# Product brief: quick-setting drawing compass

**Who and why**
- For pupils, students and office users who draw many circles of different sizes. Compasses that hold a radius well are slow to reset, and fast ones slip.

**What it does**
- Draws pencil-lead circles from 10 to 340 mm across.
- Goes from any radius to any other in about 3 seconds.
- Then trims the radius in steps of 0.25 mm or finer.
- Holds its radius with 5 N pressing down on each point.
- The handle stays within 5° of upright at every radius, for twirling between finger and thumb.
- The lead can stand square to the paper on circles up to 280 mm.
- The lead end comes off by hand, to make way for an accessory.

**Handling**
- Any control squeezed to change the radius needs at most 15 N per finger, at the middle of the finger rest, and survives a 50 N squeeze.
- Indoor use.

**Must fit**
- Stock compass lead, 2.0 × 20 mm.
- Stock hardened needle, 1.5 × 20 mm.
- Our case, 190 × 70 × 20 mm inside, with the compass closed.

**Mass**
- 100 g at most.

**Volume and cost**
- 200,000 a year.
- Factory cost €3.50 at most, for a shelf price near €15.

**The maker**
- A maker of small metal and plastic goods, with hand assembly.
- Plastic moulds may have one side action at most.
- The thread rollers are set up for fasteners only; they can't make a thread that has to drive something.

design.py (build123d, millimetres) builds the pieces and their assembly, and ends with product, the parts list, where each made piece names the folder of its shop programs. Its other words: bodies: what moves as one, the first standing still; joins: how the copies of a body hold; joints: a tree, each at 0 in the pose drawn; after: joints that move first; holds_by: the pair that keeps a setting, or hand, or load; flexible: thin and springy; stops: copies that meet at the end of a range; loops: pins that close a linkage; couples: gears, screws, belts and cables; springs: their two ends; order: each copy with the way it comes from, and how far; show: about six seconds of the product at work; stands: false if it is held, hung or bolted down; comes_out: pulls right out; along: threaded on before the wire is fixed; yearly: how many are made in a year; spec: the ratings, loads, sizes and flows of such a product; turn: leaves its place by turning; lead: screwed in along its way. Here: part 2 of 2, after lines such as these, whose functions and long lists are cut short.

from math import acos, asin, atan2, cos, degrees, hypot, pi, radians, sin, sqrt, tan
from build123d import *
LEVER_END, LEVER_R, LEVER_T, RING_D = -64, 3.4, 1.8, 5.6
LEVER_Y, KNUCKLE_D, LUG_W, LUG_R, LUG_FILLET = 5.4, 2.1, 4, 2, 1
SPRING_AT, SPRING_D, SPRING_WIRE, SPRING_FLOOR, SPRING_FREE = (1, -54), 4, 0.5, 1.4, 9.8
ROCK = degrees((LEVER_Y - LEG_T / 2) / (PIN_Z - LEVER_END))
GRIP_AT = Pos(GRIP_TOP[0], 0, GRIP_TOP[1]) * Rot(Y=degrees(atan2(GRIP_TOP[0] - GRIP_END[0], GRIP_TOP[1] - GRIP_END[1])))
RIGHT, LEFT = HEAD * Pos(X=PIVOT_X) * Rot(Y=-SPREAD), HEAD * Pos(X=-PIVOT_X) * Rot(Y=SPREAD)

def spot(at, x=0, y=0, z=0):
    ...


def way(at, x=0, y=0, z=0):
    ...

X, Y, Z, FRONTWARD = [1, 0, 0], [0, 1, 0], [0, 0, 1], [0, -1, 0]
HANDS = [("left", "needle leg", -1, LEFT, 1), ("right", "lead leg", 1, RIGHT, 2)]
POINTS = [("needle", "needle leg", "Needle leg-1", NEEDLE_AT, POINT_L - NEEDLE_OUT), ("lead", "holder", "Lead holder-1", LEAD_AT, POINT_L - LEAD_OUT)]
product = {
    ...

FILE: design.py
    "order": [
        {"put": ["Spindle-1"]},
        {"put": ["Wheel-1"], "from": X, "travel": 35},
        *[step for hand, limb, side, at, n in HANDS for step in (
            {"group": limb, "steps": [{"put": [f"{limb.capitalize()}-1"]}, {"put": [f"Swivel bush-{n}"], "from": FRONTWARD, "travel": 10}]},
            {"put": [f"@{limb}"], "from": [side, 0, 0], "travel": 35},
        )],
        {"put": ["Friction plate-1"], "from": FRONTWARD, "travel": 6},
        {"put": ["Friction plate-2"], "from": Y, "travel": 6},
        {"put": ["Head-1"], "from": Z, "travel": 35},
        {"put": ["Nut plate-1"], "from": FRONTWARD, "travel": 6},
        {"put": ["Wave washer-1", "Wave washer-2"], "from": Y, "travel": 6},
        {"put": ["Pivot screw-1", "Pivot screw-2"], "from": Y, "travel": 15},
        {"put": ["Disc-1"], "from": FRONTWARD, "travel": 15},
        {"put": ["Lever spring-1", "Lever spring-2"], "from": FRONTWARD, "travel": 10},
        *[step for hand, limb, side, at, n in HANDS for step in (
            {"group": f"{hand} lever", "steps": [{"put": [f"{hand.title()} lever-1"]}, {"put": [f"{hand.title()} half nut-1"], "from": way(at, z=1), "travel": 10}]},
            {"put": [f"@{hand} lever"], "from": FRONTWARD, "travel": 15},
            {"put": [f"Spring pin-{n}"], "from": way(at, side), "travel": 15},
            {"put": [f"Grip strip-{n}"], "from": way(at * Rot(Z=90 - 90 * side) * GRIP_AT, 1), "travel": 8},
        )],
        {"group": "holder", "steps": [
            {"put": ["Lead holder-1"]},
            {"put": ["Knee tongue-1"], "from": way(RIGHT, z=1), "travel": 12},
            {"put": ["Spring pin-3"], "from": way(RIGHT, 1), "travel": 12},
        ]},
        {"put": ["Clamp screw-3"], "from": Y, "travel": 12},
        {"put": ["@holder"], "from": way(RIGHT, z=-1), "travel": 20},
        {"put": ["Clamp screw-1", "Clamp screw-2"], "from": Y, "travel": 12},
        *[{"put": [f"{point.title()}-1"], "from": way(at, z=-1), "travel": 16} for point, _, _, at, _ in POINTS],
        {"put": ["Tip nut-1", "Tip nut-2", "Knee nut-1"], "from": FRONTWARD, "travel": 6},
    ],
    "spec": {
        "size": [59, None, 170],
        "work": [{"drive": "wheel", "by": "finger", "out": "lead leg", "travel": 42}, {"drive": "right lever", "by": "finger", "out": "right lift", "travel": 1}],
        "loads": [
            *[{"on": copy, "newtons": 5, "way": Z} for copy in ("Needle-1", "Lead-1")],
            # A lever passes 10 N at most to its half nut, which lifts freely; the rest of a finger's full force goes into the leg
            *[{"joint": f"{hand} lever", "newtons": 10} for hand, *_ in HANDS],
            *[{"on": f"{hand.title()} lever-1", "newtons": 50, "way": Y, "at": spot(at, side * SPRING_AT[0], -LEVER_Y - LEVER_T, SPRING_AT[1])} for hand, _, side, at, _ in HANDS],
        ],
    },
    "show": [
        {"move": {"left lever": ROCK, "right lever": ROCK}, "seconds": 0.4},
        {"move": {"wheel": 16 * 360}, "seconds": 1},
        {"move": {"left lever": 0, "right lever": 0}, "seconds": 0.3},
        {"move": {"wheel": 18 * 360}, "seconds": 1.3},
        {"move": {"knee nut": 180}, "seconds": 0.3},
        {"move": {"knee.turn": 33}, "seconds": 0.7},
        {"move": {"knee.turn": 0}, "seconds": 0.5},
        {"move": {"knee nut": 0, "wheel": 0}, "seconds": 1.6},
    ],
}
